A rental firm wants a tethered camera crawler for inspecting sewers, and we'd build about 120 a year. Their customers are contractors who may never have driven one. Units get rammed into offset joints, dragged back by the cable and dropped the last bit down the manhole. It has to drive in round pipe from 300 mm up, at 30 m/min. In 400 to 600 mm pipe the operator must be able to bring the lens to the middle without pulling the crawler out, and it has to stay at that height if the power drops. He also needs to look square at the wall anywhere round the pipe, and to sweep a whole joint in 10 seconds, as often as he likes in the same direction.

Keep it under 25 kg, because people carry it and lower it by hand. With the tether plugged in it can't be longer than 900 mm, or it won't turn out of a 1 m manhole. It must be IP68 with 4 m of water over it. It runs on the reel the firm already has: 300 m of 7 mm tether with two cores, a screen and aramid rated at 2.5 kN. The reel sends 300 V DC at up to 1.2 A, with the data on the same two cores. When a crawler sticks they'll haul on that tether, so everything behind it has to take the full 2.5 kN.

Knocks on the camera mustn't break its drives. The depot should be able to change tyres and any exposed cable without opening the main hull. We're a small machine shop: simple moulds are the most tooling we can carry, and one fitter builds each unit at a bench.

# The design

**What the pipe and the user ask for**

Four loads size the structure. The handle carries 25 kg, or 245 N; I double that for a snatch and use 500 N. The tether pulls 2.5 kN. Four metres of water press with 0.4 bar. The fourth is the tether's drag: at an estimated 0.05 kg/m, 300 m weighs 15 kg, and at a friction of 0.4 it holds back 59 N.

**Wheels for a round wall**

Four 135 mm tyres carry the crawler, 268 mm wide over the wheel discs. In a 300 mm pipe they ride on their outer shoulders, so the shoulder is an arc of about 22 mm radius. The axles then lie 23 mm below the pipe's centre. A square shoulder would ride on its corner, lift the crawler 16 mm and push the camera cable into the roof. The discs' 3 mm chamfer leaves about 2 mm to the wall.

With four wheels alone, a ridge higher than 26 mm would ground the hull between axles 280 mm apart. Six equal wheels would rock on any lump under the middle pair. I add two driven middle wheels of 106 mm: they hang 14.5 mm above a flat floor but 11.5 mm below the hull. They turn at the same rate as the large ones, so they scrub when they touch.

**Two motors, six driven wheels**

A motor in line with each wheel loses at once: the 42 mm gear motor is 138 mm long, and the bay is 88 mm wide. Two motors lie lengthwise, side by side, one for each side of the crawler. Each drives its front axle through a 2:1 bevel pair. Five spur gears a side, module 1.25 with 56 teeth, carry the drive back; their 70 mm pitch circles make up the 140 mm axle spacing without a chain to tension.

With a 36:1 gearhead the motor gives 3.1 N m at 202 rpm. After the bevels and losses that is 5 N m at 101 rpm, or 43 m/min on a flat floor. In a 300 mm pipe the tyres roll on a radius of 57 mm, which gives 36 m/min; a 43:1 gearhead would give only just 30 there, with nothing left for squashed tyres. Both sides pull 2 × 5 / 0.0675 = 148 N. Grip runs out first, at about 200 N × 0.6 = 120 N on clean concrete, twice the drag; slime can use up that margin.

Each axle runs in two bearings only 16 mm apart, with the tyre's middle 52 mm outside the outer one. If 245 N lands on one wheel, the inner bearing sees 245 × 52 / 16 = 0.8 kN, well over half its static rating of about 1.3 kN. A drop goes beyond that, so these bearings have to change.

**Raising the lens**

A single arm would pitch the camera by the 80 degrees it swings and use up the tilt. Two arms with parallel lower links keep the camera carrier level. The arms are 228 mm long and raise the lens 210 mm, from 114 to 324 mm. They fold forward over the hull, which keeps the length down.

Carrier and head weigh an estimated 4 kg and the arms 1 kg, which needs about 10 N m at the shaft. The motor's 1 N m through a 26:1 worm at 40% efficiency gives the same 10 N m, with nothing to spare. Two 50 N gas springs at a 48 mm lever add 4.8 N m when the lift is folded. The worm's lead angle is 4 degrees, so it also serves as the brake.

The worm wheel is clamped by 8.8 kN of disc springs and slips at 18 N m. Just above its rest the clutch already holds about 5 N m of weight, so the head gives way to about 56 N pressing down or 100 N lifting, before teeth break.

**Looking all round**

A cable wound round the roll axis would limit the turns, so a twelve-way slip ring runs through a hollow spindle. The roll motor's 0.25 N m through 22:55 gears gives 0.55 N m at 48 degrees a second. With 2 kg lying 10 mm off the axis, the head needs 0.2 N m plus seal drag. Tilt uses the same motor through a 14:36 belt, 90 degrees each way. Both drives have slipping clutches, set between 1.15 and 1.5 N m. After a slip, a gravity sensor and a magnet give the angles, so no drive has to find a stop.

**Keeping water out**

Hull and head are filled separately to 0.5 bar, above the 0.4 bar outside, with relief valves at 1 bar. At 1 bar the deck carries 92 × 346 × 0.1 = 3.2 kN inside its seal, or 230 N on each of 14 M4 screws. Each axle has two opposed lip seals on a hardened 15 mm land. The bearings sit on 17 mm journals, so the outer one passes over that land without touching it. A greased labyrinth at each hub keeps grit away.

**The tether's pull**

The aramid is cast into a steel cone that bears on a shoulder in the plug. From there the pull runs through the screwed connector, a hinged swivel and a clevis to the hull. In a straight pull the four M3 screws of the socket are the most stressed: 625 N each on 5.03 mm² is 124 MPa. The two 8 mm swivel pins see 25 MPa in shear and about 90 in bending; even soft stainless yields only near 190. The swivel only hinges upward, so a sideways haul works on the clevis's screws with a lever of about 200 mm, out to the end of the plug's nut.

**Materials and making**

At 120 a year, hull, covers, carrier and fork are milled from 6061, and the 69 mm deep bay has 10.5 mm corners for a long cutter. Hubs and discs are turned from 6061, the connector from 303. Axles are 420, because their seal lands must harden. The wheel drive's spur gears are hobbed from 42CrMo4. Links, rails and handle are laser-cut 304. Only the tyres need moulds. They are natural rubber, which grips and resists tearing but swells in fat: unless a soak test shows that they still grip the rim, they have to be nitrile.

Motors, bevel gears, worm wheel, bearings, seals, gas springs, cameras, converter and modem are bought.

**Cables**

The tail lead passes under the swivel's pivot and through a gland to the modem, which takes the data off. A half-brick converter makes 24 V. The camera cable lies in one open S that unrolls as the lift rises. It screws into a potted socket outside the hull.

**Building and servicing**

Axles and gears go in from the sides, then the motors on their bulkhead from above. The tail goes on next, then the boards; the gland and the tail lead's plug follow while the hull is still open. The lift drive is built on the deck, which closes the hull. Head, arms, rails, plug, handle and wheels come last. A wheel comes off with one M6 bolt and its disc with four M4 screws (three M3 on a middle wheel), which frees the tyre.

**Check against the brief**

- 300 mm pipe: it fits, with 11 mm over the cable and about 2 mm at the discs before the tyres squash; a loaded run is to be tested.
- 30 m/min: met on paper, at 43 on the flat and 36 in a 300 mm pipe. Squashed tyres take some off that, but their rolling radius would have to shrink from 57 mm to 57 × 30 / 36 = 47.5 mm before it fell to 30; the loaded run is to test it.
- Lens in the middle, 400 to 600 mm: met. A 600 mm pipe needs 278 mm of lens height, and the lift gives 324. In a 300 mm pipe the lens stays 23 mm above centre.
- Height held without power: to be tested under vibration; greased bronze on steel should hold at 4 degrees, which takes a friction of 0.07 where about 0.1 is usual.
- Square view, sweep in 10 s, endless: met, 90 degrees of tilt and 7.5 s, if the roll seal drags less than 0.55 - 0.2 = 0.35 N m; that is to be measured.
- 25 kg: met on paper. The estimate is 20.4 kg, but adding up the pieces comes nearer 22.5 kg, so the first unit gets weighed; hinge, bearings and tail plug have to fit into the 2.5 kg left.
- Handle at 500 N: met; its 12 × 6 mm bow sees at most 500 × 140 / 4 / 144 = 122 MPa, and 304 yields at about 205.
- 900 mm: met, 809, up to 816 as the camera tilts, and about 890 with the handle thrown forward.
- IP68 at 4 m: to be tested under water.
- Reel supply: not shown. The crawler takes 340 W of the 360 W sent, which leaves the tether 20 W, or 14 ohms at 1.2 A. The firm has to tell us its resistance; above that, the motors' current limit must come down. The voltage drop over 300 m, and the crawler's pull on slime at that length, are to be tested.
- 2.5 kN haul: metal parts met for a pull in line; the resin anchor is to be pull-tested. Missed for a sideways haul: 2.5 kN on that lever is 500 N m, which takes the clevis's M4 screws past yield, and the socket's M3 screws sooner. The tail needs an upright hinge too, so that the plug turns into the pull; the hull's fill valve has to move out of its sweep, and the handle to get shorter by whatever the hinge takes beyond the 10 mm of length still free.
- Knocks: clutches protect lift, roll and tilt; their slip torque varies with the grease and is set on a gauge. A hard landing on one wheel is to be tested, and fails on paper: any drop at least doubles the load, to 1.6 kN on an inner bearing rated at 1.3. The axles need heavier bearings set further apart, sized from a measured drop; the motors fill the bay, so the room has to be found outward, toward the wheels.
- Tyres and exposed cables with the hull shut: met for the tyres and the camera cable, though the cable's front end means opening the camera carrier's lid. Missed for the short tail lead at the swivel, which ends inside the hull. It needs a sealed 300 V plug outside the hull in place of the gland; room has to be found below the clevis, clear of the new hinge's sweep.
- 120 a year with simple moulds: met, two tyre moulds.
- One fitter at a bench: not shown; he needs a stand to hold the deck while he plugs in its five leads, and the first build is to be timed.
- First-time drivers: not shown; the operator's controls, not in the model, have to be tried on newcomers.

I haven't put the hinge, bearings and tail plug into the model that follows, and all three hold up its release.

design.py (build123d, millimetres) builds the pieces and their assembly, and ends with product, the parts list, where each made piece names the folder of its shop programs. Its other words: bodies: what moves as one, the first standing still; joins: how the copies of a body hold; joints: a tree, each at 0 in the pose drawn; stops: copies that meet at the end of a range; loops: pins that close a linkage; couples: gears, screws, belts and cables; rolls: how it runs on the floor; cables: drawn only; order: each copy with the way it comes from, and how far; show: about six seconds of the product at work; along: threaded on before the wire is fixed; yearly: how many are made in a year; spec: the ratings, loads, sizes and flows of such a product; drives: what moves each axis; tools: tool points with their payload. Part 1 of 5:

FILE: design.py
"""Tethered six-wheel sewer inspection crawler with a parallelogram camera lift and a roll-and-tilt head.

x runs to the crawler's right, y forward, z up. Pairs of numbers on a face are (y, z) seen along X, (x, z) along Y, (x, y) along Z.
"""
import functools
import math

from build123d import *


SIDES = (-1, 1)


def mirrored(*spots):
    return [(s * u, v) for u, v in spots for s in SIDES]


def corners(u, v):
    return mirrored((u, -v), (u, v))


def ring_of(pcd, count, start=0):
    return [(pcd / 2 * math.cos(a), pcd / 2 * math.sin(a)) for a in (math.radians(start + 360 * k / count) for k in range(count))]


# ---------------------------------------------------------------- standards
PITCH = {2: 0.4, 2.5: 0.45, 3: 0.5, 4: 0.7, 5: 0.8, 6: 1}
CLEAR = {2: 2.4, 2.5: 2.9, 3: 3.4, 4: 4.5, 5: 5.5, 6: 6.6}
SUNK_HEAD = 2.24  # ISO 10642 head, in diameters
LEAD = 0.4  # lead-in of seats and shaft ends
CORD, GROOVE_W, GROOVE_DEEP = 1.5, 2, 1.15  # O-ring cord and its groove
BEARINGS = {"683": (3, 7, 3), "608": (8, 22, 7), "6801": (12, 21, 5), "6803": (17, 26, 5), "6804": (20, 32, 7), "6903": (17, 30, 7), "7901": (12, 24, 6)}
CIRCLIPS = {12: (1, 11.5, 3.3, 1.8, 3.3)}  # DIN 471: thickness, groove, lug, back, gap
CAP_HEADS = {2: (3.8, 1.5), 2.5: (4.5, 2), 3: (5.5, 2.5), 4: (7, 3), 6: (10, 5)}  # ISO 4762: head, key
BUTTON_HEADS = {2.5: (4.7, 1.4), 3: (5.7, 1.65), 4: (7.6, 2.2), 6: (10.5, 3.3)}  # ISO 7380: diameter, height
SMALL_KEYS = {2: 1.3, 2.5: 1.5, 3: 2, 4: 2.5, 6: 4}  # hexagon keys of button and countersunk heads
WHEEL_WASHER, PLATE_WASHER, PIVOT_WASHER, EARTH_WASHER = (6.4, 12, 1.6), (3.2, 7, 0.5), (4.3, 12, 1), (3.2, 6, 0.4)
KEYS = {2: (1.2, 1), 3: (1.8, 1.4), 4: (2.5, 1.8)}  # DIN 6885: depth in the shaft, in the hub
SEAL_W, DOUBLE_SEAL_W = 5, 7
GASKET_T, GASKET_GAP = 1.2, 1  # flat sealing washers, free and squeezed
GLAND_PITCH, GLAND_THREAD = 1.5, 6
TAIL_GLAND, HEAD_GLAND = dict(m=12, af=14, high=19, bore=7.3, seal=9), dict(m=16, af=17, high=21, bore=9.5, seal=11.5)
VALVE_M, VALVE_PITCH = 10, 1
PIN_D, PIN_M, PIN_HEAD, BUSH_D, BUSH_L = 6, 5, 10, 8, 8  # ISO 7379 shoulder screw in a flanged bush
PIN_SUNK = 4  # a shoulder stands so deep in the carrier, which keeps bending off its neck
FLOAT, END_FLOAT = 0.1, 0.2  # of a pivot; of an axle, idler or lamp under its cover
TIGHT = 0.01  # interference of a bearing's seat
DOWEL, DOWEL_SLIP = (4, 8), 0.6  # the slot for the second dowel of a pair is so much longer than wide
RING_LEAD = 20  # degrees of a radial O-ring's lead-in, ISO 3601-2

# ---------------------------------------------------------------- hull, about the middle axle
TYRE_D = 135
AXLE_Z = TYRE_D / 2
AXLE_PITCH = 140
AXLES = (AXLE_PITCH, 0, -AXLE_PITCH)
IDLERS = (AXLE_PITCH / 2, -AXLE_PITCH / 2)
HULL_X, HULL_TAIL, HULL_NOSE, HULL_Z, HULL_CORNER, HULL_CHINE = 60, -188, 182, 41.5, 4, 3.5
BAY_X, BAY_TAIL, BAY_NOSE, BAY_FLOOR, BAY_R = 44, -174, 168, -27.5, 10.5
GEAR_BAY_X, GEAR_BAY_D, GEAR_BAY_WAIST = 50, 74, 24
SEAL_OFF = 2.2  # from a bay's wall to the middle of its O-ring
COVER_T, COVER_R, COVER_EDGE = 5, 6, 1.5
COVER_X = HULL_X + COVER_T
COVER_SCREWS = [*corners(35, 35), *corners(105, 35), *corners(174, 34)]
BOSS_D, BOSS_X, BOSS_EDGE = 64, 78.5, 3
# A lip on each hub turns in a groove of the boss; packed with waterproof grease, this labyrinth keeps grit from the seals
HUB_LIP, LIP_L, LIP_PLAY = (38, 44), 5, 0.5
DECK_X, DECK_T, DECK_SPIGOT, DECK_R, DECK_EDGE = 57, 8, 2, 6, 1.5
DECK_Z = AXLE_Z + HULL_Z + DECK_T
DECK_SCREWS = [*corners(51, 28), *corners(51, 113), *corners(51, 166), *mirrored((44, -182))]
DECK_WAYS = [(0, -108), (0, 56)]  # cable holes
FILL_VALVE, RELIEF_VALVE = (41, 21.5), (-36, -13)

# ---------------------------------------------------------------- drive train
MODULE, TEETH, GEAR_W, GEAR_HUB = 1.25, 56, 8, 23
GEAR_GAP = HULL_X - GEAR_BAY_X
AXLE_D, AXLE_HEX, SQUARE, SQUARE_L, WHEEL_X = 15, 18, 12, 12, 80
FLATS_PLAY = 0.1  # an axle's hexagons and square are so much under their bores
JOURNAL_D = BEARINGS["6903"][0] + TIGHT  # the bearings pass clear over the seals' land
INNER_BEARING_X = GEAR_BAY_X - BEARINGS["6803"][2]
AXLE_SEALS_X = (BOSS_X - 0.5 - 2 * SEAL_W, BOSS_X - 0.5 - SEAL_W)
IDLER_PIN, IDLER_PIN_X = (8, 16), 46.5
SHIM_T = (GEAR_GAP - BEARINGS["608"][2] - END_FLOAT) / 2
BEVEL_M, CROWN_TEETH, PINION_TEETH, BEVEL_FACE = 1.5, 32, 16, 8
# At 13.4 N m on the axle, the wheel's hexagon bears 35 MPa and the pinion's key 83
CROWN_HEX, CROWN_BACK, CROWN_SET, PINION_BACK, PINION_SHOULDER = 14, 21.5, 18.2, 36, 25.5
CROWN_HUB, PINION_HUB, DRIVE_END_X, DRIVE_END_D = 28, 20, 30, 16
MOTOR_X, MOTOR_Y = 22, 101
DRIVE_MOTOR = dict(d=42, gear=55, can=(35, 71), tail=(32, 12), pilot=(25, 2.5), shaft=(8, 25), key=(3, 20, 13), pcd=35, count=4, start=45, m=4, deep=8)
BULKHEAD_T, BULKHEAD_WEB, BULKHEAD_TOP = AXLE_PITCH - PINION_SHOULDER - MOTOR_Y, 9, 20
BULKHEAD_SCREWS = [(x, MOTOR_Y + BULKHEAD_WEB / 2) for x in (-40, 0, 40)]
# The bulkhead's toe reaches forward between the bevel wheels: its dowels set both meshes, and its screws take the tipping
TOE_X, TOE_Y, TOE_END, TOE_T, TOE_DOWEL, TOE_DOWEL_PRESS = 26, 131, 137, 8, (6, 16), 0.03
TOE_SCREWS, TOE_DOWELS = mirrored((9, TOE_Y)), mirrored((20, TOE_Y))

# ---------------------------------------------------------------- wheels, from the axle's shoulder outward
DISC_D, RIM_D, CUP_D, HUB_NECK = 86, 78, 68, 58
HUB_FLANGE, HUB_END, HUB_BORE, HUB_WEB, DISC_T = (17, 21), 50, 58, 24, 4
DISC_EYE, DISC_HOLES, DISC_SCREWS = 14, ring_of(35, 6), ring_of(68, 4)
DISC_EDGE = 3  # keeps the rim off the wall of a 300 mm pipe
RIBS, RIB_DEEP, RIB_W, CROWN_END, SHOULDER_D = 24, 4.5, 11, 28, 96
MID_TYRE_D, MID_FLANGE, MID_END, MID_DISC_T, MID_RIBS = 106, (-6, -4), 14, 3, 22
MID_SCREWS, MID_HOLES = ring_of(36, 3), ring_of(36, 3, 60)
TYRE_EDGE = 1.5
TYRE_GRIP = 3  # the tyre is stretched so much on to its knurled rim
WHEEL_TEETH = {AXLE_PITCH: 0, 0: -7, -AXLE_PITCH: 20}

# ---------------------------------------------------------------- electronics in the hull
TRAY_T, STANDOFF_H, PCB_T = 3, 20, 1.6
BOARD_Y, BOARD_SIZE, BOARD_HOLES = -110, (82, 118), corners(36, 54)
CONVERTER_Y, CONVERTER_SIZE, CONVERTER_HOLES = -135, (61, 57.9, 12.7), corners(25.4, 24.15)  # half brick
CONVERTER_PINS, CONVERTER_PIN_L = {1: mirrored((17.78, 24.13), (7.62, 24.13), (7.62, -24.13)) + [(0, -24.13)], 2: mirrored((17.78, -24.13))}, 4.5  # by diameter
POWER_TONGUE, POWER_INLET, PIN_PLAY = (-5, 46), (-14, 38), 0.4  # the power board lies on these pins; its tongue carries the 300 V socket
MODEM_Y, MODEM_SIZE, MODEM_FOOT, MODEM_HOLES = -59, (62, 40, 12), 2, corners(28, 16)
# The modem's line terminal stands in the open, between the main board and the motors
LINE_AT, LINE_HEADER, LINE_NOSE, LINE_PLUG = (-15.5, 15), (17, 8, 7), (14, 5.5, 6.5), (15, 11, 9)
EARTH_STUD, TAG_T = (36, -43), 0.8  # its seat is masked and stays bare
BAY_Z = AXLE_Z + BAY_FLOOR
BOARD_Z = BAY_Z + TRAY_T + STANDOFF_H
PLUGS = {"supply": (-24, -12), "modem": (33, 7), "left motor": (-23, 52), "right motor": (23, 52), "left encoder": (-9, 54), "right encoder": (9, 54),
         "lift motor": (-22, 10), "lift encoder": (-8, 4), "rear camera": (10, 5), "rear lamps": (8, -3), "head": (20, -42)}
SUPPLY_WAY, SUPPLY_SLOT = (-24, -38), (14, 8)  # the 24 V plug passes it
POWER_OUTLET, OUTLET_HOLES, INLET_PEG = (SUPPLY_WAY[0], BOARD_Y + SUPPLY_WAY[1] - CONVERTER_Y), (2.15, 3), (3, 4.32)  # diameter, and offset along x

# ---------------------------------------------------------------- lift, about its shaft
LIFT_Y, LIFT_Z, LIFT_RANGE = -56, 159, 81  # to the stop; the controller halts a degree short of it
REACH = (227, 16)  # from the rear to the front pivot of arm and link
LINK_FOOT = (41, -28)
KNEE = (62, 28)
FOOT = DECK_Z - LIFT_Z
TOWER_X, TOWER_TOP, TOWER_FRONT, TOWER_ROUND, TOWER_BACK, TOWER_EDGE = 39, 24, 26, 20, -88, 2
TOWER_NECK, TOWER_CHAMFER = 29, 16
NOSE_BACK, NOSE_TOP, SOLE_BACK, SOLE_T = -99, -2, -104, 4
SHOULDER_Y, TUNNEL_X, TUNNEL_END, TUNNEL_TOP = 54, 26, 156, -1
ROOM_X, ROOM_BACK, ROOM_FRONT, ROOM_NECK, ROOM_END, ROOM_R = 28.5, -72, 35, 15.5, 145, 8.5
ROOM_STEPS = ((12, 20), (16.5, 17.5), (20, 13.5))  # ceilings over the worm wheel
ROOM_TOP = -7
HOUSING_SEAL_OFF = 8
HOUSING_SCREWS = mirrored((15, -75.8), (32.3, -50), (32.3, -12), (32.3, 24), (19.3, 80), (19.3, 132))
LIFT_BOSS_D, LIFT_BOSS_X, LIFT_SHAFT_D, LIFT_BEARING_X, LIFT_SEAL_D = 34, 46, 12, 32, 22
LIFT_SEAL_X = LIFT_BOSS_X - DOUBLE_SEAL_W
# The head cable's plug screws into an M12 socket, IEC 61076-2-101, which is fitted from inside; a pocket holds its hexagon
TUNNEL_SOCKET, TUNNEL_WALL, PANEL_M, PANEL_AF, PANEL_NUT_T, PANEL_L, PANEL_BACK = (0, DECK_WAYS[1][1] - LIFT_Y), 4, 16, 20, 3, 12, 9
COUPLING_M, COUPLING_PITCH, COUPLING_DEEP, HEAD_PLUG_L = 12, 1, 7, 33
WORM_M, WORM_D, WORM_L, WHEEL_TEETH_LIFT, WHEEL_W, WHEEL_HUB = 1.25, 17.5, 24, 26, 10, (29, 8)
WORM_LEAD = math.pi * WORM_M
WORM_Z = -(WORM_D + WORM_M * WHEEL_TEETH_LIFT) / 2
WORM_NECK, WORM_END, WORM_SOCKET, WORM_PLAY, WHEEL_OVER = 14, 27.5, 14, 0.1, 36
WORM_KEYWAY, WORM_RELIEF = 9, (8.6, 4)  # the keyway runs out into a groove that takes its chips
# The worm wheel is clamped between a hub and a plate by two nested disc springs with 8.8 kN, and slips at 18 N m before a knock can break its teeth
CLUTCH_M, CLUTCH_PITCH, CLUTCH_AF, CLUTCH_BACK, CLUTCH_SET, CLUTCH_KEY, CLUTCH_PLATE_T = 18, 1, 16, -11, -8, (3, 20, 5), 4
DISC_SPRING, DISC_FITTED, CLUTCH_NUT = (18.3, 35.5, 2), 2.3, (24, 6)  # DIN 2093 A, 2.8 high when free
CLUTCH_SPRING_X = WHEEL_HUB[1] + CLUTCH_PLATE_T
DISC_SPRINGS_X = [CLUTCH_SPRING_X + k * DISC_SPRING[2] for k in range(2)]
CLUTCH_NUT_X = DISC_SPRINGS_X[-1] + DISC_FITTED
CLUTCH_END = CLUTCH_NUT_X + CLUTCH_NUT[1] + 0.7
# Spacers, encoder ring and hub fill the shaft from bearing to bearing, and so set the wheel over the worm
CLUTCH_NOSE, LIFT_SPACER_D = -15, 14.5
BLOCK_X, BLOCK_Y, BLOCK_T, BLOCK_TOP, BLOCK_BASE = 24, 24, 8, 14.5, 6
BLOCK_SCREWS, BLOCK_DOWELS, HOUSING_DOWELS = corners(17, BLOCK_Y - BLOCK_T / 2), [(18, -10), (-9, 10)], [(32.3, -31), (-32.3, 6)]
KEEPER_T, KEEPER_SCREWS = 3, mirrored((19, 0))
MOTOR_BLOCK_T, MOTOR_BLOCK_WEB, MOTOR_BLOCK_SPIGOT = 7, 4, 2
WORM_BEARINGS_Y = (-BLOCK_Y, BLOCK_Y - MOTOR_BLOCK_SPIGOT - BEARINGS["7901"][2])
STOP_LUG_TOE, STOP_LUG_BACK, CLUTCH_BLANK = -19, [(-20, -6), (-12, 7.5)], 44  # as it lies on the worm block at the top of the lift
LIFT_MOTOR = dict(d=28, gear=33, can=(27.7, 38), tail=(9, 2), pilot=(16, 2), shaft=(6, 16), key=(2, 10, 8.5), pcd=22, count=4, start=45, m=3, deep=6)
ENCODER_D, ENCODER_W, ENCODER_SET, READER_FOOT = 28, 8, 1.5, 5
ENCODER_X = CLUTCH_NOSE - ENCODER_W / 2
READER_SCREWS, READER_Z = [(ENCODER_X, -10), (ENCODER_X, 10)], FOOT + BLOCK_BASE
ARM_X, ARM_T, ARM_HUB_T, ARM_STEP = 58, 6, 11, 50
ARM_INNER = ARM_X - ARM_T
ARM_OUTLINE = [(-18, -13, 4), (11, -13, 14), (40, 5, 0), (57, 16, 22), (84, 16, 40), (156, 24, 30), (201, 7, 14), (236, 7, 8.9), (236, 25, 8.9),
               (198, 27, 20), (161, 41, 40), (66, 38, 50), (-2, 14, 10), (-7, 9, 2.5), (-18, 9, 2)]
CLAMP_Y, CLAMP_TOP, CLAMP_ROUND, SLIT = -12, 9, 5, 1.5
ARM_KEY_X, ARM_HOLE = ARM_X - ARM_HUB_T / 2, (15, 1)
LINK_T, LINK_W, LINK_SLOT = 4, 15, (105, 200, 5)
# A link's rear pivot is spigoted into a boss of the housing: a 1.6 kN knock bends it by 105 MPa and leaves its screw unloaded
LINK_PIN_D, LINK_BOSS_D, LINK_SPIGOT = 8, 20, (12, 10)
LINK_COLLAR = ARM_INNER - 1 - LIFT_BOSS_X
LINK_SLEEVE_L, SLEEVE_HOLE = LINK_COLLAR + BUSH_L, 4.1
CROSS_BAR_D, SPRING_X, EYE_T, SPRING_SPACER_L = 10, 33.5, 6, 12
FENDER_SIZE, FENDER_SCREWS = (30, 28, 15), mirrored((10, -9))
SPRING_FOOT = (170, 126)
BRACKET_BACK, BRACKET_LUG, BRACKET_GAP, BRACKET_T, BRACKET_SCREWS = 160, 7, 21, 4, mirrored((14, 176.5))
SPRING_END, SPRING_TUBE, SPRING_ROD = 16, (15, 130), (6, 125)
RAIL_T, RAIL_SCREWS = 5, [(y, DECK_Z - DECK_T / 2) for y in (75, 95, 145)]
REST_Z = LIFT_Z + LINK_FOOT[1] + REACH[1] - PIN_HEAD / 2  # the folded lift lies with the links' front pivots on the rails' horns
RAIL_OUTLINE = [(49, 109.5, 3), (216, 109.5, 18), (216, REST_Z, 2), (207, REST_Z, 3), (202, 137.5, 3), (165, 139, 10), (49, 127, 7)]
RAIL_WINDOW, RAIL_SLOT = (172, 192, 116, 132), (100, 160, 122, 127)

# ---------------------------------------------------------------- lamps and rear camera
BEZEL_T = 3
LAMP_D, LAMP_L, LAMP_GLASS, GLASS_T, LAMP_EYE = 14, 9, 18, 2, 12
LAMP_BACK = GLASS_T + END_FLOAT + LAMP_L  # a lamp lies in heat paste, shut in by its glass, and backs the O-ring
REAR_LAMP_Z, REAR_LAMP_X = 10, 17
REAR_LAMP_SCREWS = corners(25, 8)
REAR_CAM_Z, REAR_CAM_D, REAR_CAM_L, REAR_GLASS = -21, 18, 18, 25
REAR_CAM_BACK = GLASS_T + GROOVE_DEEP + REAR_CAM_L
REAR_CAM_SCREWS = corners(14.5, 10)

# ---------------------------------------------------------------- carrier, about the roll axis in its front face
ROLL_Y, ROLL_Z = 254, 114
ARM_PIVOT = (LIFT_Y + REACH[0] - ROLL_Y, LIFT_Z + REACH[1] - ROLL_Z)
LINK_PIVOT = (ARM_PIVOT[0] + LINK_FOOT[0], ARM_PIVOT[1] + LINK_FOOT[1])
CARRIER_X, CARRIER_BACK, CARRIER_LOW, CARRIER_WAIST, CARRIER_TOP, CARRIER_NECK = ARM_INNER - 1, -60, -34, 40, 66, 41
BRIDGE_BACK, BRIDGE_LOW, EAR_X, EAR_D = -74, 53, 30, 16
CELL, CELL_R, CELL_LEDGE, CELL_FLOOR = (30, -24, 46), 8.5, -53.5, -40
LID_T, LID_SCREWS = 4, mirrored((36.5, -20), (36.5, 9), (36.5, 38))
CHAMBER, CHAMBER_DEEP, CHAMBER_BACK, CHAMBER_WALL = (28.5, 17, 46), 10, 15, 3  # the lid's room for the plugs
WELL_LOW, WELL_DEEP, WELL_BACK = -9, 5, 7.5  # below it, room for the slip ring's leads to turn up
# The gland points down and back, so that the cable leaves it without a coil; the in-line plugs pass its hole
LID_GLAND, GLAND_LEAN, GLAND_BOSS, GLAND_POCKET = (-15, -25, 35.5), 45, 32.5, (18, 10, 19)
POD_D, POD_BORE, POD_L = 26, 21, 49  # round the roll motor
HEAD_VALVES, VALVE_WELL, AIRWAYS_X = [(-20, 0), (-20, 25)], (21, 14), (20.5, 14)  # fill and relief, in the right flank
FILL_CHOKE, AIRWAY_D = 2.5, 5  # the relief has four times the way of the fill, so an 8 bar line raises the head to under 2
HOOD_FRONT, HOOD_TOP, HOOD_EDGE, HOOD_LAMP_Z, HOOD_LAMP_X = -14, 91, 6, 78.5, (-29, -9.7, 9.7, 29)
HOOD_ROOM, HOOD_WAY, HOOD_WAY_Z = (31.5, -48, -30, 83), (-18, -44), 41.5
HOOD_REAR_SCREWS, HOOD_SIDE_SCREWS = [(x, -67.5) for x in (-35, 0, 35)], mirrored((37.5, -39))
HOOD_REAR_SEAT, HOOD_SIDE_SEAT = 72, 80
HOOD_BEZEL_SCREWS = corners(19.3, 7.8)
HOOD_SLOTS, HOOD_SLOT_Y, HOOD_SLOT = ((-23, 13), (0, 20), (23, 13)), -27, (5, 1.5)  # place and length; width and depth
HOOD_FLUTE, HOOD_FLUTE_DEEP = (36, 4, (-38, 74.5)), 0.8  # along each flank
SPINDLE_D, SPINDLE_LAND, SPINDLE_BORE, SPINDLE_END, SPINDLE_FLANGE = 20, 25, 13.5, -53, (44, 1, 5)
ROLL_BEARINGS_Y, ROLL_SEAL_D, SPINDLE_PILOT, SPINDLE_SCREWS = (CELL_FLOOR, -16), 35, 18, ring_of(36, 2, 60) + ring_of(36, 2, 120)
ROLL_SEAL_Y = -DOUBLE_SEAL_W - 0.5
SPINDLE_VENT_Y, SPINDLE_VENT_D, SPINDLE_NECK = -24.5, 3, (18, 4)  # air passes between carrier and fork through spacer and spindle
ROLL_M, ROLL_TEETH, ROLL_PINION_TEETH, ROLL_GEAR_Y, ROLL_GEAR_W, ROLL_HUB, ROLL_MOTOR_ANGLE = 0.8, 55, 22, -46, 5, 24, 70
ROLL_MOTOR_AT = ring_of(ROLL_M * (ROLL_TEETH + ROLL_PINION_TEETH), 1, ROLL_MOTOR_ANGLE)[0]
# The roll gear is clamped by 530 N between the bearing's ring (r 11) and a keyed plate (r 18)
# In grease, at a friction of 0.08 to 0.1, it slips at 1.2 to 1.5 N m: above the drive's peak, and before a knock can strip the gearhead
ROLL_SPRING, ROLL_SPRING_FITTED, ROLL_NUT, ROLL_NUT_PITCH = (20.4, 40, 1), 2, (32, 4), 1  # DIN 2093 C, 2.3 high when free
SLIP_PLATE_T, SPINDLE_AF, ROLL_GEAR_RELIEF = 1, 18, (32, 0.5)
ROLL_NUT_Y = ROLL_GEAR_Y - SLIP_PLATE_T - ROLL_SPRING_FITTED
ROLL_PLATE_T, ROLL_PLATE_SCREWS = 3, mirrored((24, -18), (25, 14))
INLINE_L, INLINE_H, INLINE_PLUGS = 11, 4.3, {"Slip ring plug": (7, (-15, 23), 0), "Roll motor plug": (6, (-3.5, 40), 90), "Hood plug": (2, (-25, 27.5), 0)}  # ways, place, turn
ROLL_PINION_W, ROLL_PINION_HUB, ROLL_PINION_SET = 6, (10, 5.5), 2.5
HEAD_MOTOR = dict(d=16, gear=29, can=(15.6, 16), tail=(15, 3), pilot=(6.5, 1), shaft=(3, 15), under=0.01, flat=2.5, pcd=12, count=2, start=0, m=2, deep=3)  # shaft f6
PLATE_T, PLATE_SIZE, PLATE_SCREWS = 3, (39, 14), mirrored((14, 0))
PLATE_SLIDE = 1  # the tilt motor shifts so far on its screws, to tension the belt
# An outrigger stands inside the belt's loop and carries the end of the tilt motor's shaft
OUTRIGGER_W, OUTRIGGER_H, OUTRIGGER_GAP, OUTRIGGER_SCREWS = 10, 12.5, 9, [(0, -12.5), (0, -20)]
SLIP_SCREWS, SLIP_D, SLIP_L, SLIP_STUB, SLIP_SEAT, SLIP_FLANGE = mirrored((9.5, 0)), 12.5, 19, 8, 10, (24, 2)
SLIP_Y = CELL_LEDGE - ROLL_PLATE_T - SLIP_FLANGE[1]

# ---------------------------------------------------------------- head, about the tilt axis
TILT_Y, TILT_RANGE = 333, 92  # to the stops; the controller keeps to 90
TILT_LUG, TILT_PIN, TILT_PIN_R = (16, 5, 2), (3, 8), 14
TILT_PINS = [ring_of(2 * TILT_PIN_R, 1, s * (TILT_RANGE + math.degrees(math.asin((TILT_LUG[1] + TILT_PIN[0]) / 2 / TILT_PIN_R))))[0] for s in SIDES]
FORK_BACK = ROLL_Y + SPINDLE_FLANGE[2] - TILT_Y
FORK_X, FORK_GAP, FORK_Z, FORK_THROAT, FORK_TIP, FORK_TIP_R = 48, 30, 31, -42, 33, 14
CHEEK_T, CHEEK_EDGE, CHEEK_FLOOR, CHEEK_RECESS, CHEEK_SEAT = 8, 3.5, 41, 6, 4
CHEEK_ROOM, CHEEK_R = (-67, 19, 20), 6.5
CHEEK_SCREWS = [(y, z) for y in (-62, -21, 19) for z in (-26.5, 26.5)]
CHEEK_HOLES = mirrored((44, 12), (44, -15))  # blind threads on top, for accessories
BELT_PITCH, BELT_TEETH, BELT_W, SMALL_PULLEY, LARGE_PULLEY, BELT_X = 3, 64, 6, 14, 36, 46  # 3GT: 64 N at the peak, of 120 allowed
BELT_CORD, BELT_BACK, PULLEY_GROOVE, PULLEY_W, PULLEY_FLANGE = 0.38, 0.88, (1.8, 1.15), 7, 1
# The tilt pulley's web is clamped by 750 N between the trunnion's flange and a keyed plate (both r 9.6)
# In grease, at a friction of 0.08 to 0.1, it slips at 1.15 to 1.45 N m, which the belt and the gearhead bear
TILT_CLUTCH_D, TILT_WEB, TILT_NUT_PITCH, TILT_NUT, TRUNNION_AF = 26, (43.5, 46), 0.75, (16, 5), 8.5
TILT_SPRING, TILT_SPRING_FITTED = (10.2, 20, 0.8), 0.95  # DIN 2093 B, 1.35 high when free
TILT_SPRING_X = TILT_WEB[1] + SLIP_PLATE_T
TILT_NUT_X = TILT_SPRING_X + TILT_SPRING_FITTED
TILT_STUD_END = TILT_NUT_X + TILT_NUT[1] + 0.35
TILT_MAGNET = (10, 16, 2)  # on the cable trunnion; a Hall sensor on the head board reads its angle
TILT_MOTOR_Y, FORK_WAY = -57.5, (-62.5, -9)  # the slip ring's lead has a way beside the motor
TILT_MOTOR_X = CHEEK_FLOOR - PLATE_T
HEAD_BOARD_Y, HEAD_BOARD_SIZE, HEAD_BOARD_HOLES, HEAD_BOARD_POST = -31, (36, 37), [(-14, -14.5), (14, 14.5)], 2
HEAD_PLUGS = {"slip ring": (-14.6, 4.5), "tilt motor": (-14.6, -6.5), "camera": (14.6, 11)}
TRUNNION_D, TRUNNION_IN, TRUNNION_SET_X, TRUNNION_RING_X, TRUNNION_SEAL_D, PULLEY_BORE = 12, 19, 26, 21.5, 19, 10
TILT_BEARING_X, FORK_SEAL_D, TRUNNION_BORE = CHEEK_FLOOR - BEARINGS["6801"][2], 25, 6.5
TRUNNION_TIP, TRUNNION_STEP_X, TRUNNION_COLLAR = 11, 23.5, 14.5  # the O-ring on the smaller tip passes bearing and set screw hole untouched
TRUNNION_CONE_X = 24  # where the shell's bore starts to narrow on to that O-ring
TRUNNION_END = CHEEK_FLOOR + 1 + TILT_LUG[2]
MAGNET_END = TRUNNION_END + TILT_MAGNET[2]
SHELL_D, SHELL_X, SHELL_FACE = 76, 29.5, 28
WINDOW_D, WINDOW_T, WINDOW_EYE, WINDOW_SCREWS = 46, 3, 40, corners(24, 19.5)
RING_D, RING_Y, RING_SCREWS, RING_LEDS, RING_PADS = 41, 18.5, [(0, -17.8), (0, 17.8)], ring_of(30, 4, 45), [(-17, -2.1), (-17, 2.1)]
ZOOM_W, ZOOM_BACK, ZOOM_LENS, LENS_L, LENS_MOUTH, BAFFLE_D = 29.6, -28, 18, 5, 15, 22

# ---------------------------------------------------------------- bail, about its pivot
BAIL_Y, BAIL_Z, BAIL_T = 57, 120, 6
BAIL_EDGE = 0.3  # the bars' edges are broken for the hand that carries the crawler
BAIL_GAP, BAIL_PLAY = 4, 0.3  # from rail to bush; the welded bail's float each way
BAIL_PIN_D, BAIL_SLEEVE_HOLE, BAIL_EYE = 10, 6.1, 9
BAIL_WASHER = (6.4, 18, 1.6)  # ISO 7093: it covers the bar's eye and keeps it on its bush
BAIL_X, BAIL_SLEEVE_L = DECK_X + RAIL_T + BAIL_GAP + 1, BAIL_GAP + BUSH_L + BAIL_PLAY
BOW_TOP, BOW_START, BOW_END, BOW_W, BOW_R = -10, -305, -392, 12, 55
BOW_ROUND = 3  # of the lower outer edge, which rides up the plug when the tether is hauled
BAIL_OUTLINE = [(BAIL_EYE, -BAIL_EYE, 8.9), (BAIL_EYE, BAIL_EYE, 8.9), (-10, BAIL_EYE, 40), (-40, 6.5, 100), (-320, 4, 20), (-347, -5, 3), (-347, BOW_TOP, 0), (BOW_START, BOW_TOP, 0), (BOW_START, -13, 0), (-75, -13, 100)]
STOP_D, STOP_L = 5, 14
BAIL_STOP = (-140, AXLE_Z + HULL_Z + STOP_D / 2 - BAIL_Z)

# ---------------------------------------------------------------- tail, from the swivel's pivot rearward
TAIL_Y, TAIL_Z = -210, 82
CLEVIS_R, CLEVIS_X, CLEVIS_T, LUG_X, LUG_T = HULL_TAIL - TAIL_Y, 33, 5, 15, 7
CLEVIS_SCREWS = corners(28, 13)
SWIVEL_D, SWIVEL_END, SWIVEL_EAR_D, SWIVEL_GAP, SWIVEL_PIN = 42, 70, 26, 8, (8, 14)
PORT_AT, LEAD_WAY, SWIVEL_FLOOR = 55, 5, 50
# The tail lead passes under the pivot, on the outside of its bend, and its slack bows in a pocket of the swivel
LEAD_DROP, LEAD_BOW, LEAD_POCKET, POCKET_END = 5, 7, (7, -12, 6), 44
SOCKET_SPIGOT, SOCKET_FLANGE, SOCKET_END, SOCKET_SCREWS = 26, 73, 90, ring_of(35, 4, 45)
COLLAR_M, PLUG_PITCH, COLLAR_D, COLLAR_FROM, COLLAR_TO = 27, 1.5, 35, 77, 101.5
# The key enters 11.5 mm from home, thread and earth pin 7.5, the live pins 5.5: wrongly turned, the plug reaches none of them
PLUG_D, PLUG_TIP, PLUG_KEY, MOUTH_D, MOUTH_FROM = 18, 70, (2, 10, 76), 21, 82.5
PLUG_FLANGE, PLUG_NECK, PLUG_M, PLUG_END, INSERT_D = 94, 22.5, 20, 115, 13
SOCKET_START, SOCKET_RING, PLUG_RING, PLUG_BORE, TETHER_SEAL_D = 60, 64, 86, 10, 12
SLEEVE_AF, SLEEVE_FROM, SLEEVE_TO = 30, 102, 129
SLEEVE_M, SLEEVE_THREAD_TO, SLEEVE_TAIL, SLEEVE_END = 24, 142, 18, 163
# The tether's aramid is spread and cast in a loose cone, over 30 mm; the cone's neck fits the jacket and dams the resin
ANCHOR_SHOULDER, ANCHOR_END, ANCHOR_MOUTH, RESIN_FROM, TETHER_START = 138, 153, 15, 117, 147
TETHER_SEAL_END = SLEEVE_END + 1
RELIEF_L, RELIEF_DROP = 2.5, 2.1  # of the connector's threads; the nose's relief holds an O-ring
NUT_AF, NUT_HEX_TO, NUT_D, NUT_TAIL_AF, NUT_STEP, NUT_END = 28, 149, 24, 22, 171, 177
GUARD_D, GUARD_WIRE, GUARD_FROM, GUARD_TO, FERRULE_D, FERRULE_END = 17, 2.5, 172, 227, 19.5, 233
CONTACTS, EARTH_CONTACT = mirrored((2.8, -1.4)), (0, 3.2)  # 3.9 mm of creepage or more between them and to the shells
CORES = [(u / 2.6, v / 2.6) for u, v in (*CONTACTS, EARTH_CONTACT)]  # as they lie in a cable's jacket
CONTACT_D, CONTACT_TUBE, PLUG_INSERT_L, CHAFE_D = 1.5, 2.4, 12, 9
TETHER_D, HEAD_CABLE_D, TAIL_LEAD_D, GROMMET_D = 7, 6.5, 4.5, 12
# The head cable lies in one open S, 210 long between plug and gland; it unrolls as the lift rises, and never bends under R 20
LOOP_TOP, LOOP_FRONT, LOOP_WAIST, LOOP_LOW = (-5, 87, 226), (-10, 121, 197), (-14, 106, 151), (-15, 133, 125)


# ================================================================ features
WAYS = {"+X": (1, 0, 0), "-X": (-1, 0, 0), "+Y": (0, 1, 0), "-Y": (0, -1, 0), "+Z": (0, 0, 1), "-Z": (0, 0, -1)}
CUT, KEEP = Mode.SUBTRACT, Mode.INTERSECT
FEATURES = []  # holes, grooves and turned profiles in the order built: the machining list of a piece


def flank(s):
    return "+X" if s > 0 else "-X"


def point(way, level, at):
    u, v = at
    return {"X": (level, u, v), "Y": (u, level, v), "Z": (u, v, level)}[way[-1]]


def on(way, level, at=(0, 0), turn=0):
    """A place on the face that looks that way, with z out of the face."""
    across = (0, 1, 0) if way[-1] == "X" else (1, 0, 0)
    return Location(Plane(point(way, level, at), x_dir=across, z_dir=WAYS[way])) * Rot(0, 0, turn)


def shifted(spots, u=0, v=0):
    return [(a + u, b + v) for a, b in spots]


def outline(*points):
    """A polygon; a third number rounds that corner."""
    with BuildSketch() as sketch:
        Polygon(*[p[:2] for p in points], align=None)
        for u, v, r in (p for p in points if len(p) > 2 and p[2]):
            fillet(sketch.vertices().sort_by_distance((u, v, 0))[0], r)
    return sketch.sketch


def symmetric(*points):
    """An outline from its right half."""
    return outline(*points, *[(-p[0], *p[1:]) for p in reversed(points)])


def oblong(u0, u1, v0, v1, r=0):
    with BuildSketch() as sketch:
        with Locations(((u0 + u1) / 2, (v0 + v1) / 2)):
            RectangleRounded(u1 - u0, v1 - v0, r) if r else Rectangle(u1 - u0, v1 - v0)
    return sketch.sketch


def plate(w, h, r=0):
    return oblong(-w / 2, w / 2, -h / 2, h / 2, r)


def discs(d, *spots):
    with BuildSketch() as sketch:
        with Locations(*(spots or [(0, 0)])):
            Circle(d / 2)
    return sketch.sketch


def hexagon(af, turn=0):
    with BuildSketch() as sketch:
        RegularPolygon(af / 2, 6, major_radius=False, rotation=turn)
    return sketch.sketch


def slot(length, width, at=(0, 0), turn=0):
    with BuildSketch() as sketch:
        with Locations(at):
            SlotOverall(length, width, rotation=turn)
    return sketch.sketch


def grown(sketch, by):
    with BuildSketch() as bigger:
        add(sketch)
        offset(amount=by)
    return bigger.sketch


def pad(sketch, axis, a, b, mode=Mode.ADD):
    """The sketch extruded along an axis from a to b."""
    a, b = sorted((a, b))
    plane = {"X": Plane.YZ.offset(a), "Y": Plane.XZ.offset(-b), "Z": Plane.XY.offset(a)}[axis]
    extrude(plane * sketch, amount=b - a, dir=plane.z_dir, mode=mode)


def bevelled(sketch, axis, a, b, size):
    """A solid like pad's, with the edges at b chamfered."""
    with BuildPart() as solid:
        pad(sketch, axis, a, b)
        chamfer(solid.edges().group_by(getattr(Axis, axis))[-1 if b > a else 0], size)
    return solid.part


def revolved(*points):
    """A solid about z from (diameter, z) points; a third number chamfers that corner. Also its section."""
    section = []
    for before, p, after in zip(points[-1:] + points, points, points[1:] + points[:1]):
        here = Vector(p[0] / 2, p[1])
        ends = [here + (Vector(q[0] / 2, q[1]) - here).normalized() * p[2] for q in (before, after)] if len(p) > 2 else [here]
        section += [(e.X, e.Y) for e in ends]
    with BuildPart() as solid:
        with BuildSketch(Plane.XZ):
            Polygon(*section, align=None)
        revolve(axis=Axis.Z)
    return solid.part, section


def turned(*points):
    solid, section = revolved(*points)
    FEATURES.append(dict(kind="turned", section=section))
    add(solid)


def hole(way, level, spots, profile, frame=Location(), **words):
    cutter, places = revolved((0, 0), *[(d, -depth) for d, depth in profile])[0], [frame * on(way, level, at) for at in spots]
    add([at * cutter for at in places], mode=CUT)
    FEATURES.extend(dict(at=tuple(round(v, 6) for v in at.position), way=tuple(round(v, 6) for v in Plane(at).z_dir), **words) for at in places)


def drill_point(d):
    return d / 2 / math.tan(math.radians(70))


def drilled(way, level, spots, d, depth, blind=False, sink=0):
    mouth = [(sink, 0), (d, (sink - d) / 2)] if sink else [(d, 0)]
    hole(way, level, spots, [*mouth, (d, depth), (0, depth + blind * drill_point(d))], kind="drill", d=d, depth=depth, blind=blind, sink=sink)


def countersunk(way, level, spots, m, depth):
    """Clearance holes for ISO 10642 screws."""
    drilled(way, level, spots, CLEAR[m], depth, sink=SUNK_HEAD * m)


def tapped(way, level, spots, m, depth, blind=True, pitch=None, frame=Location()):
    pitch = pitch or PITCH[m]
    core, deep = round(m - pitch, 2), depth + blind * 2 * pitch
    bottom = [(core, depth), (core, deep), (0, deep + drill_point(core))] if blind else [(0, depth)]
    hole(way, level, spots, [(m, 0), (m, depth), *bottom], frame, kind="tap", d=core, depth=deep, blind=blind, m=m, pitch=pitch, thread=depth)


def seat(way, level, spots, d, depth, blind=True, lead=LEAD):
    """An H7 bore with its lead-in."""
    hole(way, level, spots, [(d + 2 * lead, 0), (d, lead), (d, depth), (0, depth)], kind="seat", d=d, depth=depth, blind=blind, sink=d + 2 * lead)


def dowel_hole(way, level, spots, d, depth):
    """Blind, drilled and reamed H7."""
    hole(way, level, spots, [(d + 2 * LEAD, 0), (d, LEAD), (d, depth), (0, depth + drill_point(d))], kind="seat", d=d, depth=depth, blind=True, sink=d + 2 * LEAD)


def dowel_pair(way, level, spots, d, depth, blind=True, lead=LEAD):
    """An H7 hole places the piece on the first dowel; a slot that points at it only keeps the piece from turning."""
    (first, second), sign = spots, sum(WAYS[way])
    turn = math.degrees(math.atan2(second[1] - first[1], second[0] - first[0]))
    wall, ends = slot(d + DOWEL_SLIP, d, second, turn), [point(way, level, at) for at in shifted(ring_of(DOWEL_SLIP, 2, turn), *second)]
    seat(way, level, [first], d, depth, blind, lead)
    pad(wall, way[-1], level, level - sign * depth, CUT)
    add(bevelled(grown(wall, lead), way[-1], level + sign * lead, level - sign * lead, lead), mode=CUT)
    FEATURES.append(dict(kind="slot", ends=ends, way=WAYS[way], d=d, depth=depth, blind=blind, lead=lead))


def ring_seat(way, level, spots, d, depth, mouth):
    """A through H7 bore for a radial O-ring, which a cone from the diameter mouth squeezes on its way in."""
    cone = (mouth - d) / 2 / math.tan(math.radians(RING_LEAD))
    hole(way, level, spots, [(mouth, 0), (d, cone), (d, depth), (0, depth)], kind="seat", d=d, depth=depth, blind=False, mouth=mouth, cone=cone)


def bearing_seat(way, level, spots, name, depth=None, lead=LEAD):
    _, outside, wide = BEARINGS[name]
    seat(way, level, spots, outside - TIGHT, depth or wide, lead=lead)


def recess(way, level, spots, d, depth, blind=True):
    hole(way, level, spots, [(d, 0), (d, depth), (0, depth)], kind="recess", d=d, depth=depth, blind=blind)


def seal_groove(path, way, level):
    """The groove for an O-ring that follows the path."""
    sign = sum(WAYS[way])
    pad(grown(path, GROOVE_W / 2) - grown(path, -GROOVE_W / 2), way[-1], level, level - sign * GROOVE_DEEP, CUT)
    FEATURES.append(dict(kind="groove", path=path, way=WAYS[way], level=level))


def ring_groove(d, z):
    """Profile points of a groove for a radial O-ring in the diameter d, towards rising z."""
    return [(d, z - GROOVE_W / 2), (d - 2 * GROOVE_DEEP, z - GROOVE_W / 2), (d - 2 * GROOVE_DEEP, z + GROOVE_W / 2), (d, z + GROOVE_W / 2)]


def clip_groove(shaft, d, z, way=1):
    """Profile points of a DIN 471 groove that starts at z and lies that way from it."""
    a, b = sorted((z, z + way * (CIRCLIPS[shaft][0] + 0.1)))
    return [(d, a), (CIRCLIPS[shaft][1], a), (CIRCLIPS[shaft][1], b), (d, b)]


def shaft_keyway(d, width, length, z):
    pad(slot(length, width, (0, z), 90), "X", d / 2 - KEYS[width][0], d, CUT)


def hub_keyway(d, width, play=0):
    return oblong(0, d / 2 + KEYS[width][1], -(width + play) / 2, (width + play) / 2)


def window_seat(way, level, spots, glass, thick, bore, floor, wire):
    """A pot for a lamp or camera behind its glass and O-ring, and a hole for its lead."""
    sign, step = sum(WAYS[way]), thick + GROOVE_DEEP
    recess(way, level, spots, glass + 0.1, step)
    recess(way, level - sign * step, spots, bore + 0.1, floor - step)
    drilled(way, level - sign * floor, spots, 5, wire)


def flank_angle(r, module, teeth, backlash):
    """Half the angle that a 20 degree involute tooth fills at radius r."""
    pitch, pressure = module * teeth / 2, math.radians(20)
    here = math.acos(min(pitch * math.cos(pressure) / r, 1))
    return (math.pi * module / 2 - backlash) / 2 / pitch + math.tan(pressure) - pressure - math.tan(here) + here


def gear_outline(module, teeth, backlash=0.1):
    """Involute teeth, the first on +x."""
    pitch = module * teeth / 2
    root, tip = pitch - 1.25 * module, pitch + module
    start = max(root, pitch * math.cos(math.radians(20)))
    edges = []
    for k in range(teeth):
        def at(r, side, k=k):
            a = 2 * math.pi * k / teeth + side * flank_angle(r, module, teeth, backlash)
            return Vector(r * math.cos(a), r * math.sin(a))
        for side in SIDES:
            edges.append(Edge.make_three_point_arc(at(start, side), at((start + tip) / 2, side), at(tip, side)))
            edges += [Edge.make_line(at(root, side), at(start, side))] if start > root else []
        edges += [Edge.make_three_point_arc(at(tip, -1), at(tip, 0), at(tip, 1)), Edge.make_line(at(root, 1), at(root, -1, k + 1))]
    with BuildSketch() as sketch:
        add(Face(Wire(edges)))
    return sketch.sketch


# ================================================================ seal paths and other shared outlines
def chine_outline():
    return oblong(-2 * HULL_X, 2 * HULL_X, HULL_TAIL, HULL_NOSE)


def bay_outline():
    return oblong(-BAY_X, BAY_X, BAY_TAIL, BAY_NOSE, BAY_R)


def gear_bay_outline():
    with BuildSketch() as sketch:
        add(discs(GEAR_BAY_D, *[(y, 0) for y in AXLES + IDLERS]))
        Rectangle(2 * AXLE_PITCH, 2 * GEAR_BAY_WAIST)
        fillet([v for v in sketch.vertices() if abs(abs(v.Y) - GEAR_BAY_WAIST) < 0.01], 8)
    return sketch.sketch


def room_outline():
    return symmetric((ROOM_X, ROOM_BACK, ROOM_R), (ROOM_X, ROOM_FRONT, ROOM_R), (ROOM_NECK, ROOM_FRONT + ROOM_X - ROOM_NECK, ROOM_R + 4), (ROOM_NECK, ROOM_END, ROOM_R))


def cell_outline():
    return oblong(-CELL[0], CELL[0], *CELL[1:], CELL_R)


def hood_room_outline():
    return oblong(-HOOD_ROOM[0], HOOD_ROOM[0], *HOOD_ROOM[1:3], 4.5)


def cheek_outline():
    return outline((FORK_BACK, -FORK_Z, 4), (FORK_TIP, -FORK_Z, FORK_TIP_R), (FORK_TIP, FORK_Z, FORK_TIP_R), (FORK_BACK, FORK_Z, 4))


def cheek_room_outline():
    return oblong(*CHEEK_ROOM[:2], -CHEEK_ROOM[2], CHEEK_ROOM[2], CHEEK_R)


def block_end_outline():
    return plate(2 * BLOCK_X, 2 * BLOCK_TOP, 4)


def outrigger_outline(wider=0):
    long, wide = -OUTRIGGER_SCREWS[1][1], OUTRIGGER_W + wider
    return slot(long + wide, wide, (0, -long / 2), 90)


def pulley_d(teeth):
    return teeth * BELT_PITCH / math.pi - 2 * BELT_CORD


def pulley_grooves(teeth):
    """3GT, the first on +x."""
    wide, deep = PULLEY_GROOVE
    return discs(wide, *ring_of(pulley_d(teeth) - 2 * deep + wide, teeth))

# ================================================================ hull
def make_hull():
    with BuildPart() as hull:
        pad(symmetric((HULL_X - HULL_CORNER, HULL_TAIL), (HULL_X, HULL_TAIL + HULL_CORNER), (HULL_X, HULL_NOSE)), "Z", -HULL_Z, HULL_Z)
        add(bevelled(chine_outline(), "Z", HULL_Z, -HULL_Z, HULL_CHINE), mode=KEEP)
        pad(bay_outline(), "Z", BAY_FLOOR, HULL_Z, CUT)
        seal_groove(grown(bay_outline(), SEAL_OFF), "+Z", HULL_Z)
        tapped("+Z", HULL_Z, DECK_SCREWS + BRACKET_SCREWS, 4, 9.5)
        tapped("+Z", BAY_FLOOR, BULKHEAD_SCREWS + TOE_SCREWS, 4, 9)
        dowel_hole("+Z", BAY_FLOOR, TOE_DOWELS, TOE_DOWEL[0] - TOE_DOWEL_PRESS, TOE_DOWEL[1] - TOE_T + 1)
        tapped("+Z", BAY_FLOOR, shifted(BOARD_HOLES, v=BOARD_Y) + shifted(CONVERTER_HOLES, v=CONVERTER_Y) + shifted(MODEM_HOLES, v=MODEM_Y) + [EARTH_STUD], 3, 8.5)
        for s in SIDES:
            pad(gear_bay_outline(), "X", s * GEAR_BAY_X, s * HULL_X, CUT)
            seal_groove(grown(gear_bay_outline(), SEAL_OFF), flank(s), s * HULL_X)
            bearing_seat(flank(s), s * GEAR_BAY_X, [(y, 0) for y in AXLES], "6803")
            recess(flank(s), s * INNER_BEARING_X, [(y, 0) for y in AXLES], 23.5, INNER_BEARING_X - BAY_X, blind=False)
            seat(flank(s), s * GEAR_BAY_X, [(y, 0) for y in IDLERS], IDLER_PIN[0], GEAR_BAY_X - IDLER_PIN_X)
            tapped(flank(s), s * HULL_X, COVER_SCREWS, 4, 8.5)
        wall = BAY_TAIL - HULL_TAIL
        tapped("-Y", HULL_TAIL, shifted(CLEVIS_SCREWS, v=TAIL_Z - AXLE_Z), 4, 9)
        tapped("-Y", HULL_TAIL, [(0, TAIL_Z - LEAD_DROP - AXLE_Z)], TAIL_GLAND["m"], wall, False, GLAND_PITCH)
        tapped("-Y", HULL_TAIL, [FILL_VALVE, RELIEF_VALVE], VALVE_M, 10, True, VALVE_PITCH)
        drilled("-Y", HULL_TAIL + 12, [FILL_VALVE, RELIEF_VALVE], 4, 11, blind=True)
    return hull.part


def make_side_cover():
    high, wide = BOSS_X - HULL_X, BEARINGS["6903"][2] + END_FLOAT
    spots = [(y, 0) for y in AXLES]
    with BuildPart() as cover:
        add(bevelled(plate(2 * HULL_NOSE, 2 * HULL_Z, COVER_R), "Z", 0, COVER_T, COVER_EDGE))
        add(bevelled(discs(BOSS_D, *spots), "Z", COVER_T, high, BOSS_EDGE))
        seat("-Z", 0, spots, BEARINGS["6903"][1], wide)  # a push fit: the cover comes off its bearings by hand
        seat("+Z", high, spots, 24, BOSS_X - AXLE_SEALS_X[0])
        pad(discs(HUB_LIP[1] + 2 * LIP_PLAY, *spots) - discs(HUB_LIP[0] - 2 * LIP_PLAY, *spots), "Z", WHEEL_X - LIP_L - LIP_PLAY - HULL_X, high, CUT)
        recess("-Z", wide, spots, 22.5, AXLE_SEALS_X[0] - HULL_X - wide, blind=False)
        seat("-Z", 0, [(y, 0) for y in IDLERS], IDLER_PIN[0], 3)
        countersunk("+Z", COVER_T, COVER_SCREWS, 4, COVER_T)
    return cover.part


def make_deck():
    with BuildPart() as deck:
        add(bevelled(oblong(-DECK_X, DECK_X, HULL_TAIL, HULL_NOSE, DECK_R), "Z", -DECK_T, 0, DECK_EDGE))
        add(bevelled(grown(bay_outline(), -0.2), "Z", -DECK_T, -DECK_T - DECK_SPIGOT, 0.5))
        countersunk("+Z", 0, DECK_SCREWS, 4, DECK_T)
        drilled("+Z", 0, BRACKET_SCREWS, CLEAR[4], DECK_T)
        thick = DECK_T + DECK_SPIGOT
        countersunk("-Z", -thick, shifted(HOUSING_SCREWS + BLOCK_SCREWS, v=LIFT_Y), 4, thick)
        seat("+Z", 0, shifted(BLOCK_DOWELS + HOUSING_DOWELS, v=LIFT_Y), DOWEL[0], DOWEL[1] / 2, lead=0.3)
        recess("+Z", 0, DECK_WAYS, 20, thick, blind=False)
        for s in SIDES:
            tapped(flank(s), s * DECK_X, shifted(RAIL_SCREWS, v=-DECK_Z), 4, 8.5)
    return deck.part


def axle_profile():
    """From the inner bearing outward, with the middle of the gear at z = 0."""
    gear, end = GEAR_GAP / 2, WHEEL_X + SQUARE_L - GEAR_BAY_X - GEAR_GAP / 2
    over, step = 1.15 * AXLE_HEX, gear + BEARINGS["6903"][2] + 0.5
    return [(JOURNAL_D, -gear), (over, -gear), (over, gear), (JOURNAL_D, gear), (JOURNAL_D, step, LEAD), (AXLE_D, step), (AXLE_D, end, 1), (0, end)]


def axle_drives():
    gear, end = GEAR_GAP / 2, axle_profile()[-1][1]
    pad(discs(24) - hexagon(AXLE_HEX - FLATS_PLAY), "Z", -gear, gear, CUT)
    pad(discs(24) - plate(SQUARE - FLATS_PLAY, SQUARE - FLATS_PLAY), "Z", end - SQUARE_L, end, CUT)
    tapped("+Z", end, [(0, 0)], 6, 16)


def make_axle():
    start = INNER_BEARING_X - GEAR_BAY_X - GEAR_GAP / 2
    with BuildPart() as axle:
        turned((0, start), (JOURNAL_D, start, LEAD), *axle_profile())
        axle_drives()
    return axle.part


def make_drive_axle():
    middle = GEAR_BAY_X + GEAR_GAP / 2
    start, shoulder = DRIVE_END_X - middle, MOTOR_X + CROWN_BACK - middle
    with BuildPart() as axle:
        turned((0, start), (DRIVE_END_D, start, 1), (DRIVE_END_D, shoulder), (JOURNAL_D, shoulder + 0.5), *axle_profile())
        axle_drives()
        pad(discs(24) - hexagon(CROWN_HEX - FLATS_PLAY), "Z", start, shoulder, CUT)
    return axle.part


def make_axle_gear():
    tip, face, hub = MODULE * (TEETH + 2), GEAR_W / 2, GEAR_GAP / 2
    with BuildPart() as gear:
        turned((AXLE_HEX, -hub), (GEAR_HUB, -hub), (GEAR_HUB, -face), (tip, -face), (tip, face), (GEAR_HUB, face), (GEAR_HUB, hub), (AXLE_HEX, hub))
        pad(gear_outline(MODULE, TEETH), "Z", -hub, hub, KEEP)
        pad(hexagon(AXLE_HEX), "Z", -hub, hub, CUT)
        drilled("+Z", face, ring_of(43, 6), 14, GEAR_W)
    return gear.part


def make_idler_gear():
    tip, face, (_, bore, wide) = MODULE * (TEETH + 2), GEAR_W / 2, BEARINGS["608"]
    back = -wide / 2 - 1
    with BuildPart() as gear:
        turned((19, back), (28, back), (28, -face), (tip, -face), (tip, face), (bore - TIGHT, face, LEAD), (bore - TIGHT, -wide / 2), (19, -wide / 2))
        pad(gear_outline(MODULE, TEETH), "Z", back, face, KEEP)
        drilled("+Z", face, ring_of(45, 6), 13, GEAR_W)
    return gear.part


def motor_holes(motor, at=(0, 0)):
    return shifted(ring_of(motor["pcd"], motor["count"], motor["start"]), *at)


def make_motor_bulkhead():
    """A bearing right behind each pinion's teeth keeps their load off the gearhead."""
    spots, wide, toe = mirrored((MOTOR_X, 0)), BEARINGS["6803"][2], BAY_FLOOR + TOE_T
    screws = [hole for at in spots for hole in motor_holes(DRIVE_MOTOR, at)]
    with BuildPart() as bulkhead:
        pad(symmetric((BAY_X - 0.2, BAY_FLOOR), (BAY_X - 0.2, BULKHEAD_TOP)), "Y", 0, BULKHEAD_T)
        pad(oblong(-TOE_X, TOE_X, BAY_FLOOR, toe), "Y", BULKHEAD_T, TOE_END - MOTOR_Y)
        bearing_seat("+Y", BULKHEAD_T, spots, "6803", lead=0.3)
        seat("+Y", BULKHEAD_T - wide, spots, DRIVE_MOTOR["pilot"][0], BULKHEAD_T - wide, blind=False, lead=0.1)
        recess("+Y", BULKHEAD_T, screws, 7.4, BULKHEAD_T - BULKHEAD_WEB)
        drilled("+Y", BULKHEAD_WEB, screws, CLEAR[4], BULKHEAD_WEB)
        drilled("+Z", BULKHEAD_TOP, shifted(BULKHEAD_SCREWS, v=-MOTOR_Y), CLEAR[4], BULKHEAD_TOP - BAY_FLOOR)
        drilled("+Z", toe, shifted(TOE_SCREWS, v=-MOTOR_Y), CLEAR[4], TOE_T)
        dowel_pair("+Z", toe, shifted(TOE_DOWELS, v=-MOTOR_Y), TOE_DOWEL[0], TOE_T, blind=False)
    return bulkhead.part


def make_board_tray():
    w, h, _ = CONVERTER_SIZE
    with BuildPart() as tray:
        pad(plate(BOARD_SIZE[0] + 2, BOARD_SIZE[1] + 4, 8), "Z", 0, TRAY_T)
        pad(Pos(0, MODEM_Y - BOARD_Y) * plate(MODEM_SIZE[0] + 2, MODEM_SIZE[1] + 2, 3), "Z", 0, TRAY_T)
        pad(Pos(0, CONVERTER_Y - BOARD_Y) * plate(w + 1, h + 1, 1), "Z", 0, TRAY_T, CUT)
        drilled("+Z", TRAY_T, BOARD_HOLES + shifted(MODEM_HOLES, v=MODEM_Y - BOARD_Y), CLEAR[3], TRAY_T)
    return tray.part


def make_main_board():
    with BuildPart() as board:
        pad(plate(*BOARD_SIZE, 5) - slot(*SUPPLY_SLOT, SUPPLY_WAY), "Z", 0, PCB_T)
        drilled("+Z", PCB_T, BOARD_HOLES, 3.2, PCB_T)
    return board.part


def make_power_board():
    (w, h, _), (x, y) = CONVERTER_SIZE, POWER_TONGUE
    with BuildPart() as board:
        pad(outline((-w / 2, -h / 2, 2), (w / 2, -h / 2, 2), (w / 2, h / 2, 2), (x, h / 2, 2), (x, y, 2), (-w / 2, y, 2)), "Z", 0, PCB_T)
        drilled("+Z", PCB_T, CONVERTER_HOLES, 3.2, PCB_T)
        for d, spots in CONVERTER_PINS.items():
            drilled("+Z", PCB_T, spots, d + PIN_PLAY, PCB_T)
        drilled("+Z", PCB_T, shifted([POWER_INLET], INLET_PEG[1]), INLET_PEG[0], PCB_T)
        drilled("+Z", PCB_T, shifted(mirrored((OUTLET_HOLES[1], 0)), *POWER_OUTLET), OUTLET_HOLES[0], PCB_T)
    return board.part


# ================================================================ wheels
def make_wheel_hub():
    (back, front), (inside, outside) = HUB_FLANGE, HUB_LIP
    with BuildPart() as hub:
        turned((HUB_NECK, 0, 1), (HUB_NECK, back), (DISC_D, back, 1), (DISC_D, front), (RIM_D, front), (RIM_D, HUB_END, 1), (HUB_BORE, HUB_END, LEAD), (HUB_BORE, HUB_WEB),
               (CLEAR[6], HUB_WEB), (CLEAR[6], SQUARE_L + 3), (SQUARE, SQUARE_L + 3), (SQUARE, 0), (inside, 0), (inside, -LIP_L), (outside, -LIP_L), (outside, 0))
        pad(plate(SQUARE, SQUARE), "Z", 0, SQUARE_L + 1, CUT)
        tapped("+Z", HUB_END, DISC_SCREWS, 4, 9.5)
    return hub.part


def make_wheel_disc():
    with BuildPart() as disc:
        turned((DISC_EYE, -2), (HUB_BORE - 0.1, -2, LEAD), (HUB_BORE - 0.1, 0), (DISC_D, 0), (DISC_D, DISC_T, DISC_EDGE), (DISC_EYE, DISC_T, 1))
        drilled("+Z", DISC_T, DISC_HOLES, 6, DISC_T + 2)
        countersunk("+Z", DISC_T, DISC_SCREWS, 4, DISC_T)
    return disc.part


def tyre(d, back, front, flat, shoulder, ribs, deep, wide):
    """Ribs run across the tread and down the outer shoulder, which falls from flat to the diameter shoulder."""
    def body(r, end):
        with BuildPart() as solid:
            with BuildSketch(Plane.XZ):
                with BuildLine():
                    Polyline((end, front), ((RIM_D - TYRE_GRIP) / 2, front), ((RIM_D - TYRE_GRIP) / 2, back), (r - TYRE_EDGE, back), (r, back + TYRE_EDGE), (r, flat))
                    TangentArc((r, flat), (end, front), tangent=(0, 1))
                make_face()
            revolve(axis=Axis.Z)
        return solid.part
    with BuildSketch() as star:
        with PolarLocations(0, ribs):
            Polygon((shoulder / 2 - 6, -wide / 4), (d / 2 + 1, -wide / 2), (d / 2 + 1, wide / 2), (shoulder / 2 - 6, wide / 4), align=None)
    with BuildPart() as rubber:
        add(body(d / 2, shoulder / 2))
        pad(star.sketch, "Z", back, front, KEEP)
        add(body(d / 2 - deep, shoulder / 2 - 2.5))
    return rubber.part


def make_tyre():
    return tyre(TYRE_D, HUB_FLANGE[1], HUB_END, CROWN_END, SHOULDER_D, RIBS, RIB_DEEP, RIB_W)


def make_middle_tyre():
    return tyre(MID_TYRE_D, MID_FLANGE[1], MID_END, 2, 90, MID_RIBS, 3.5, RIB_W - 2)
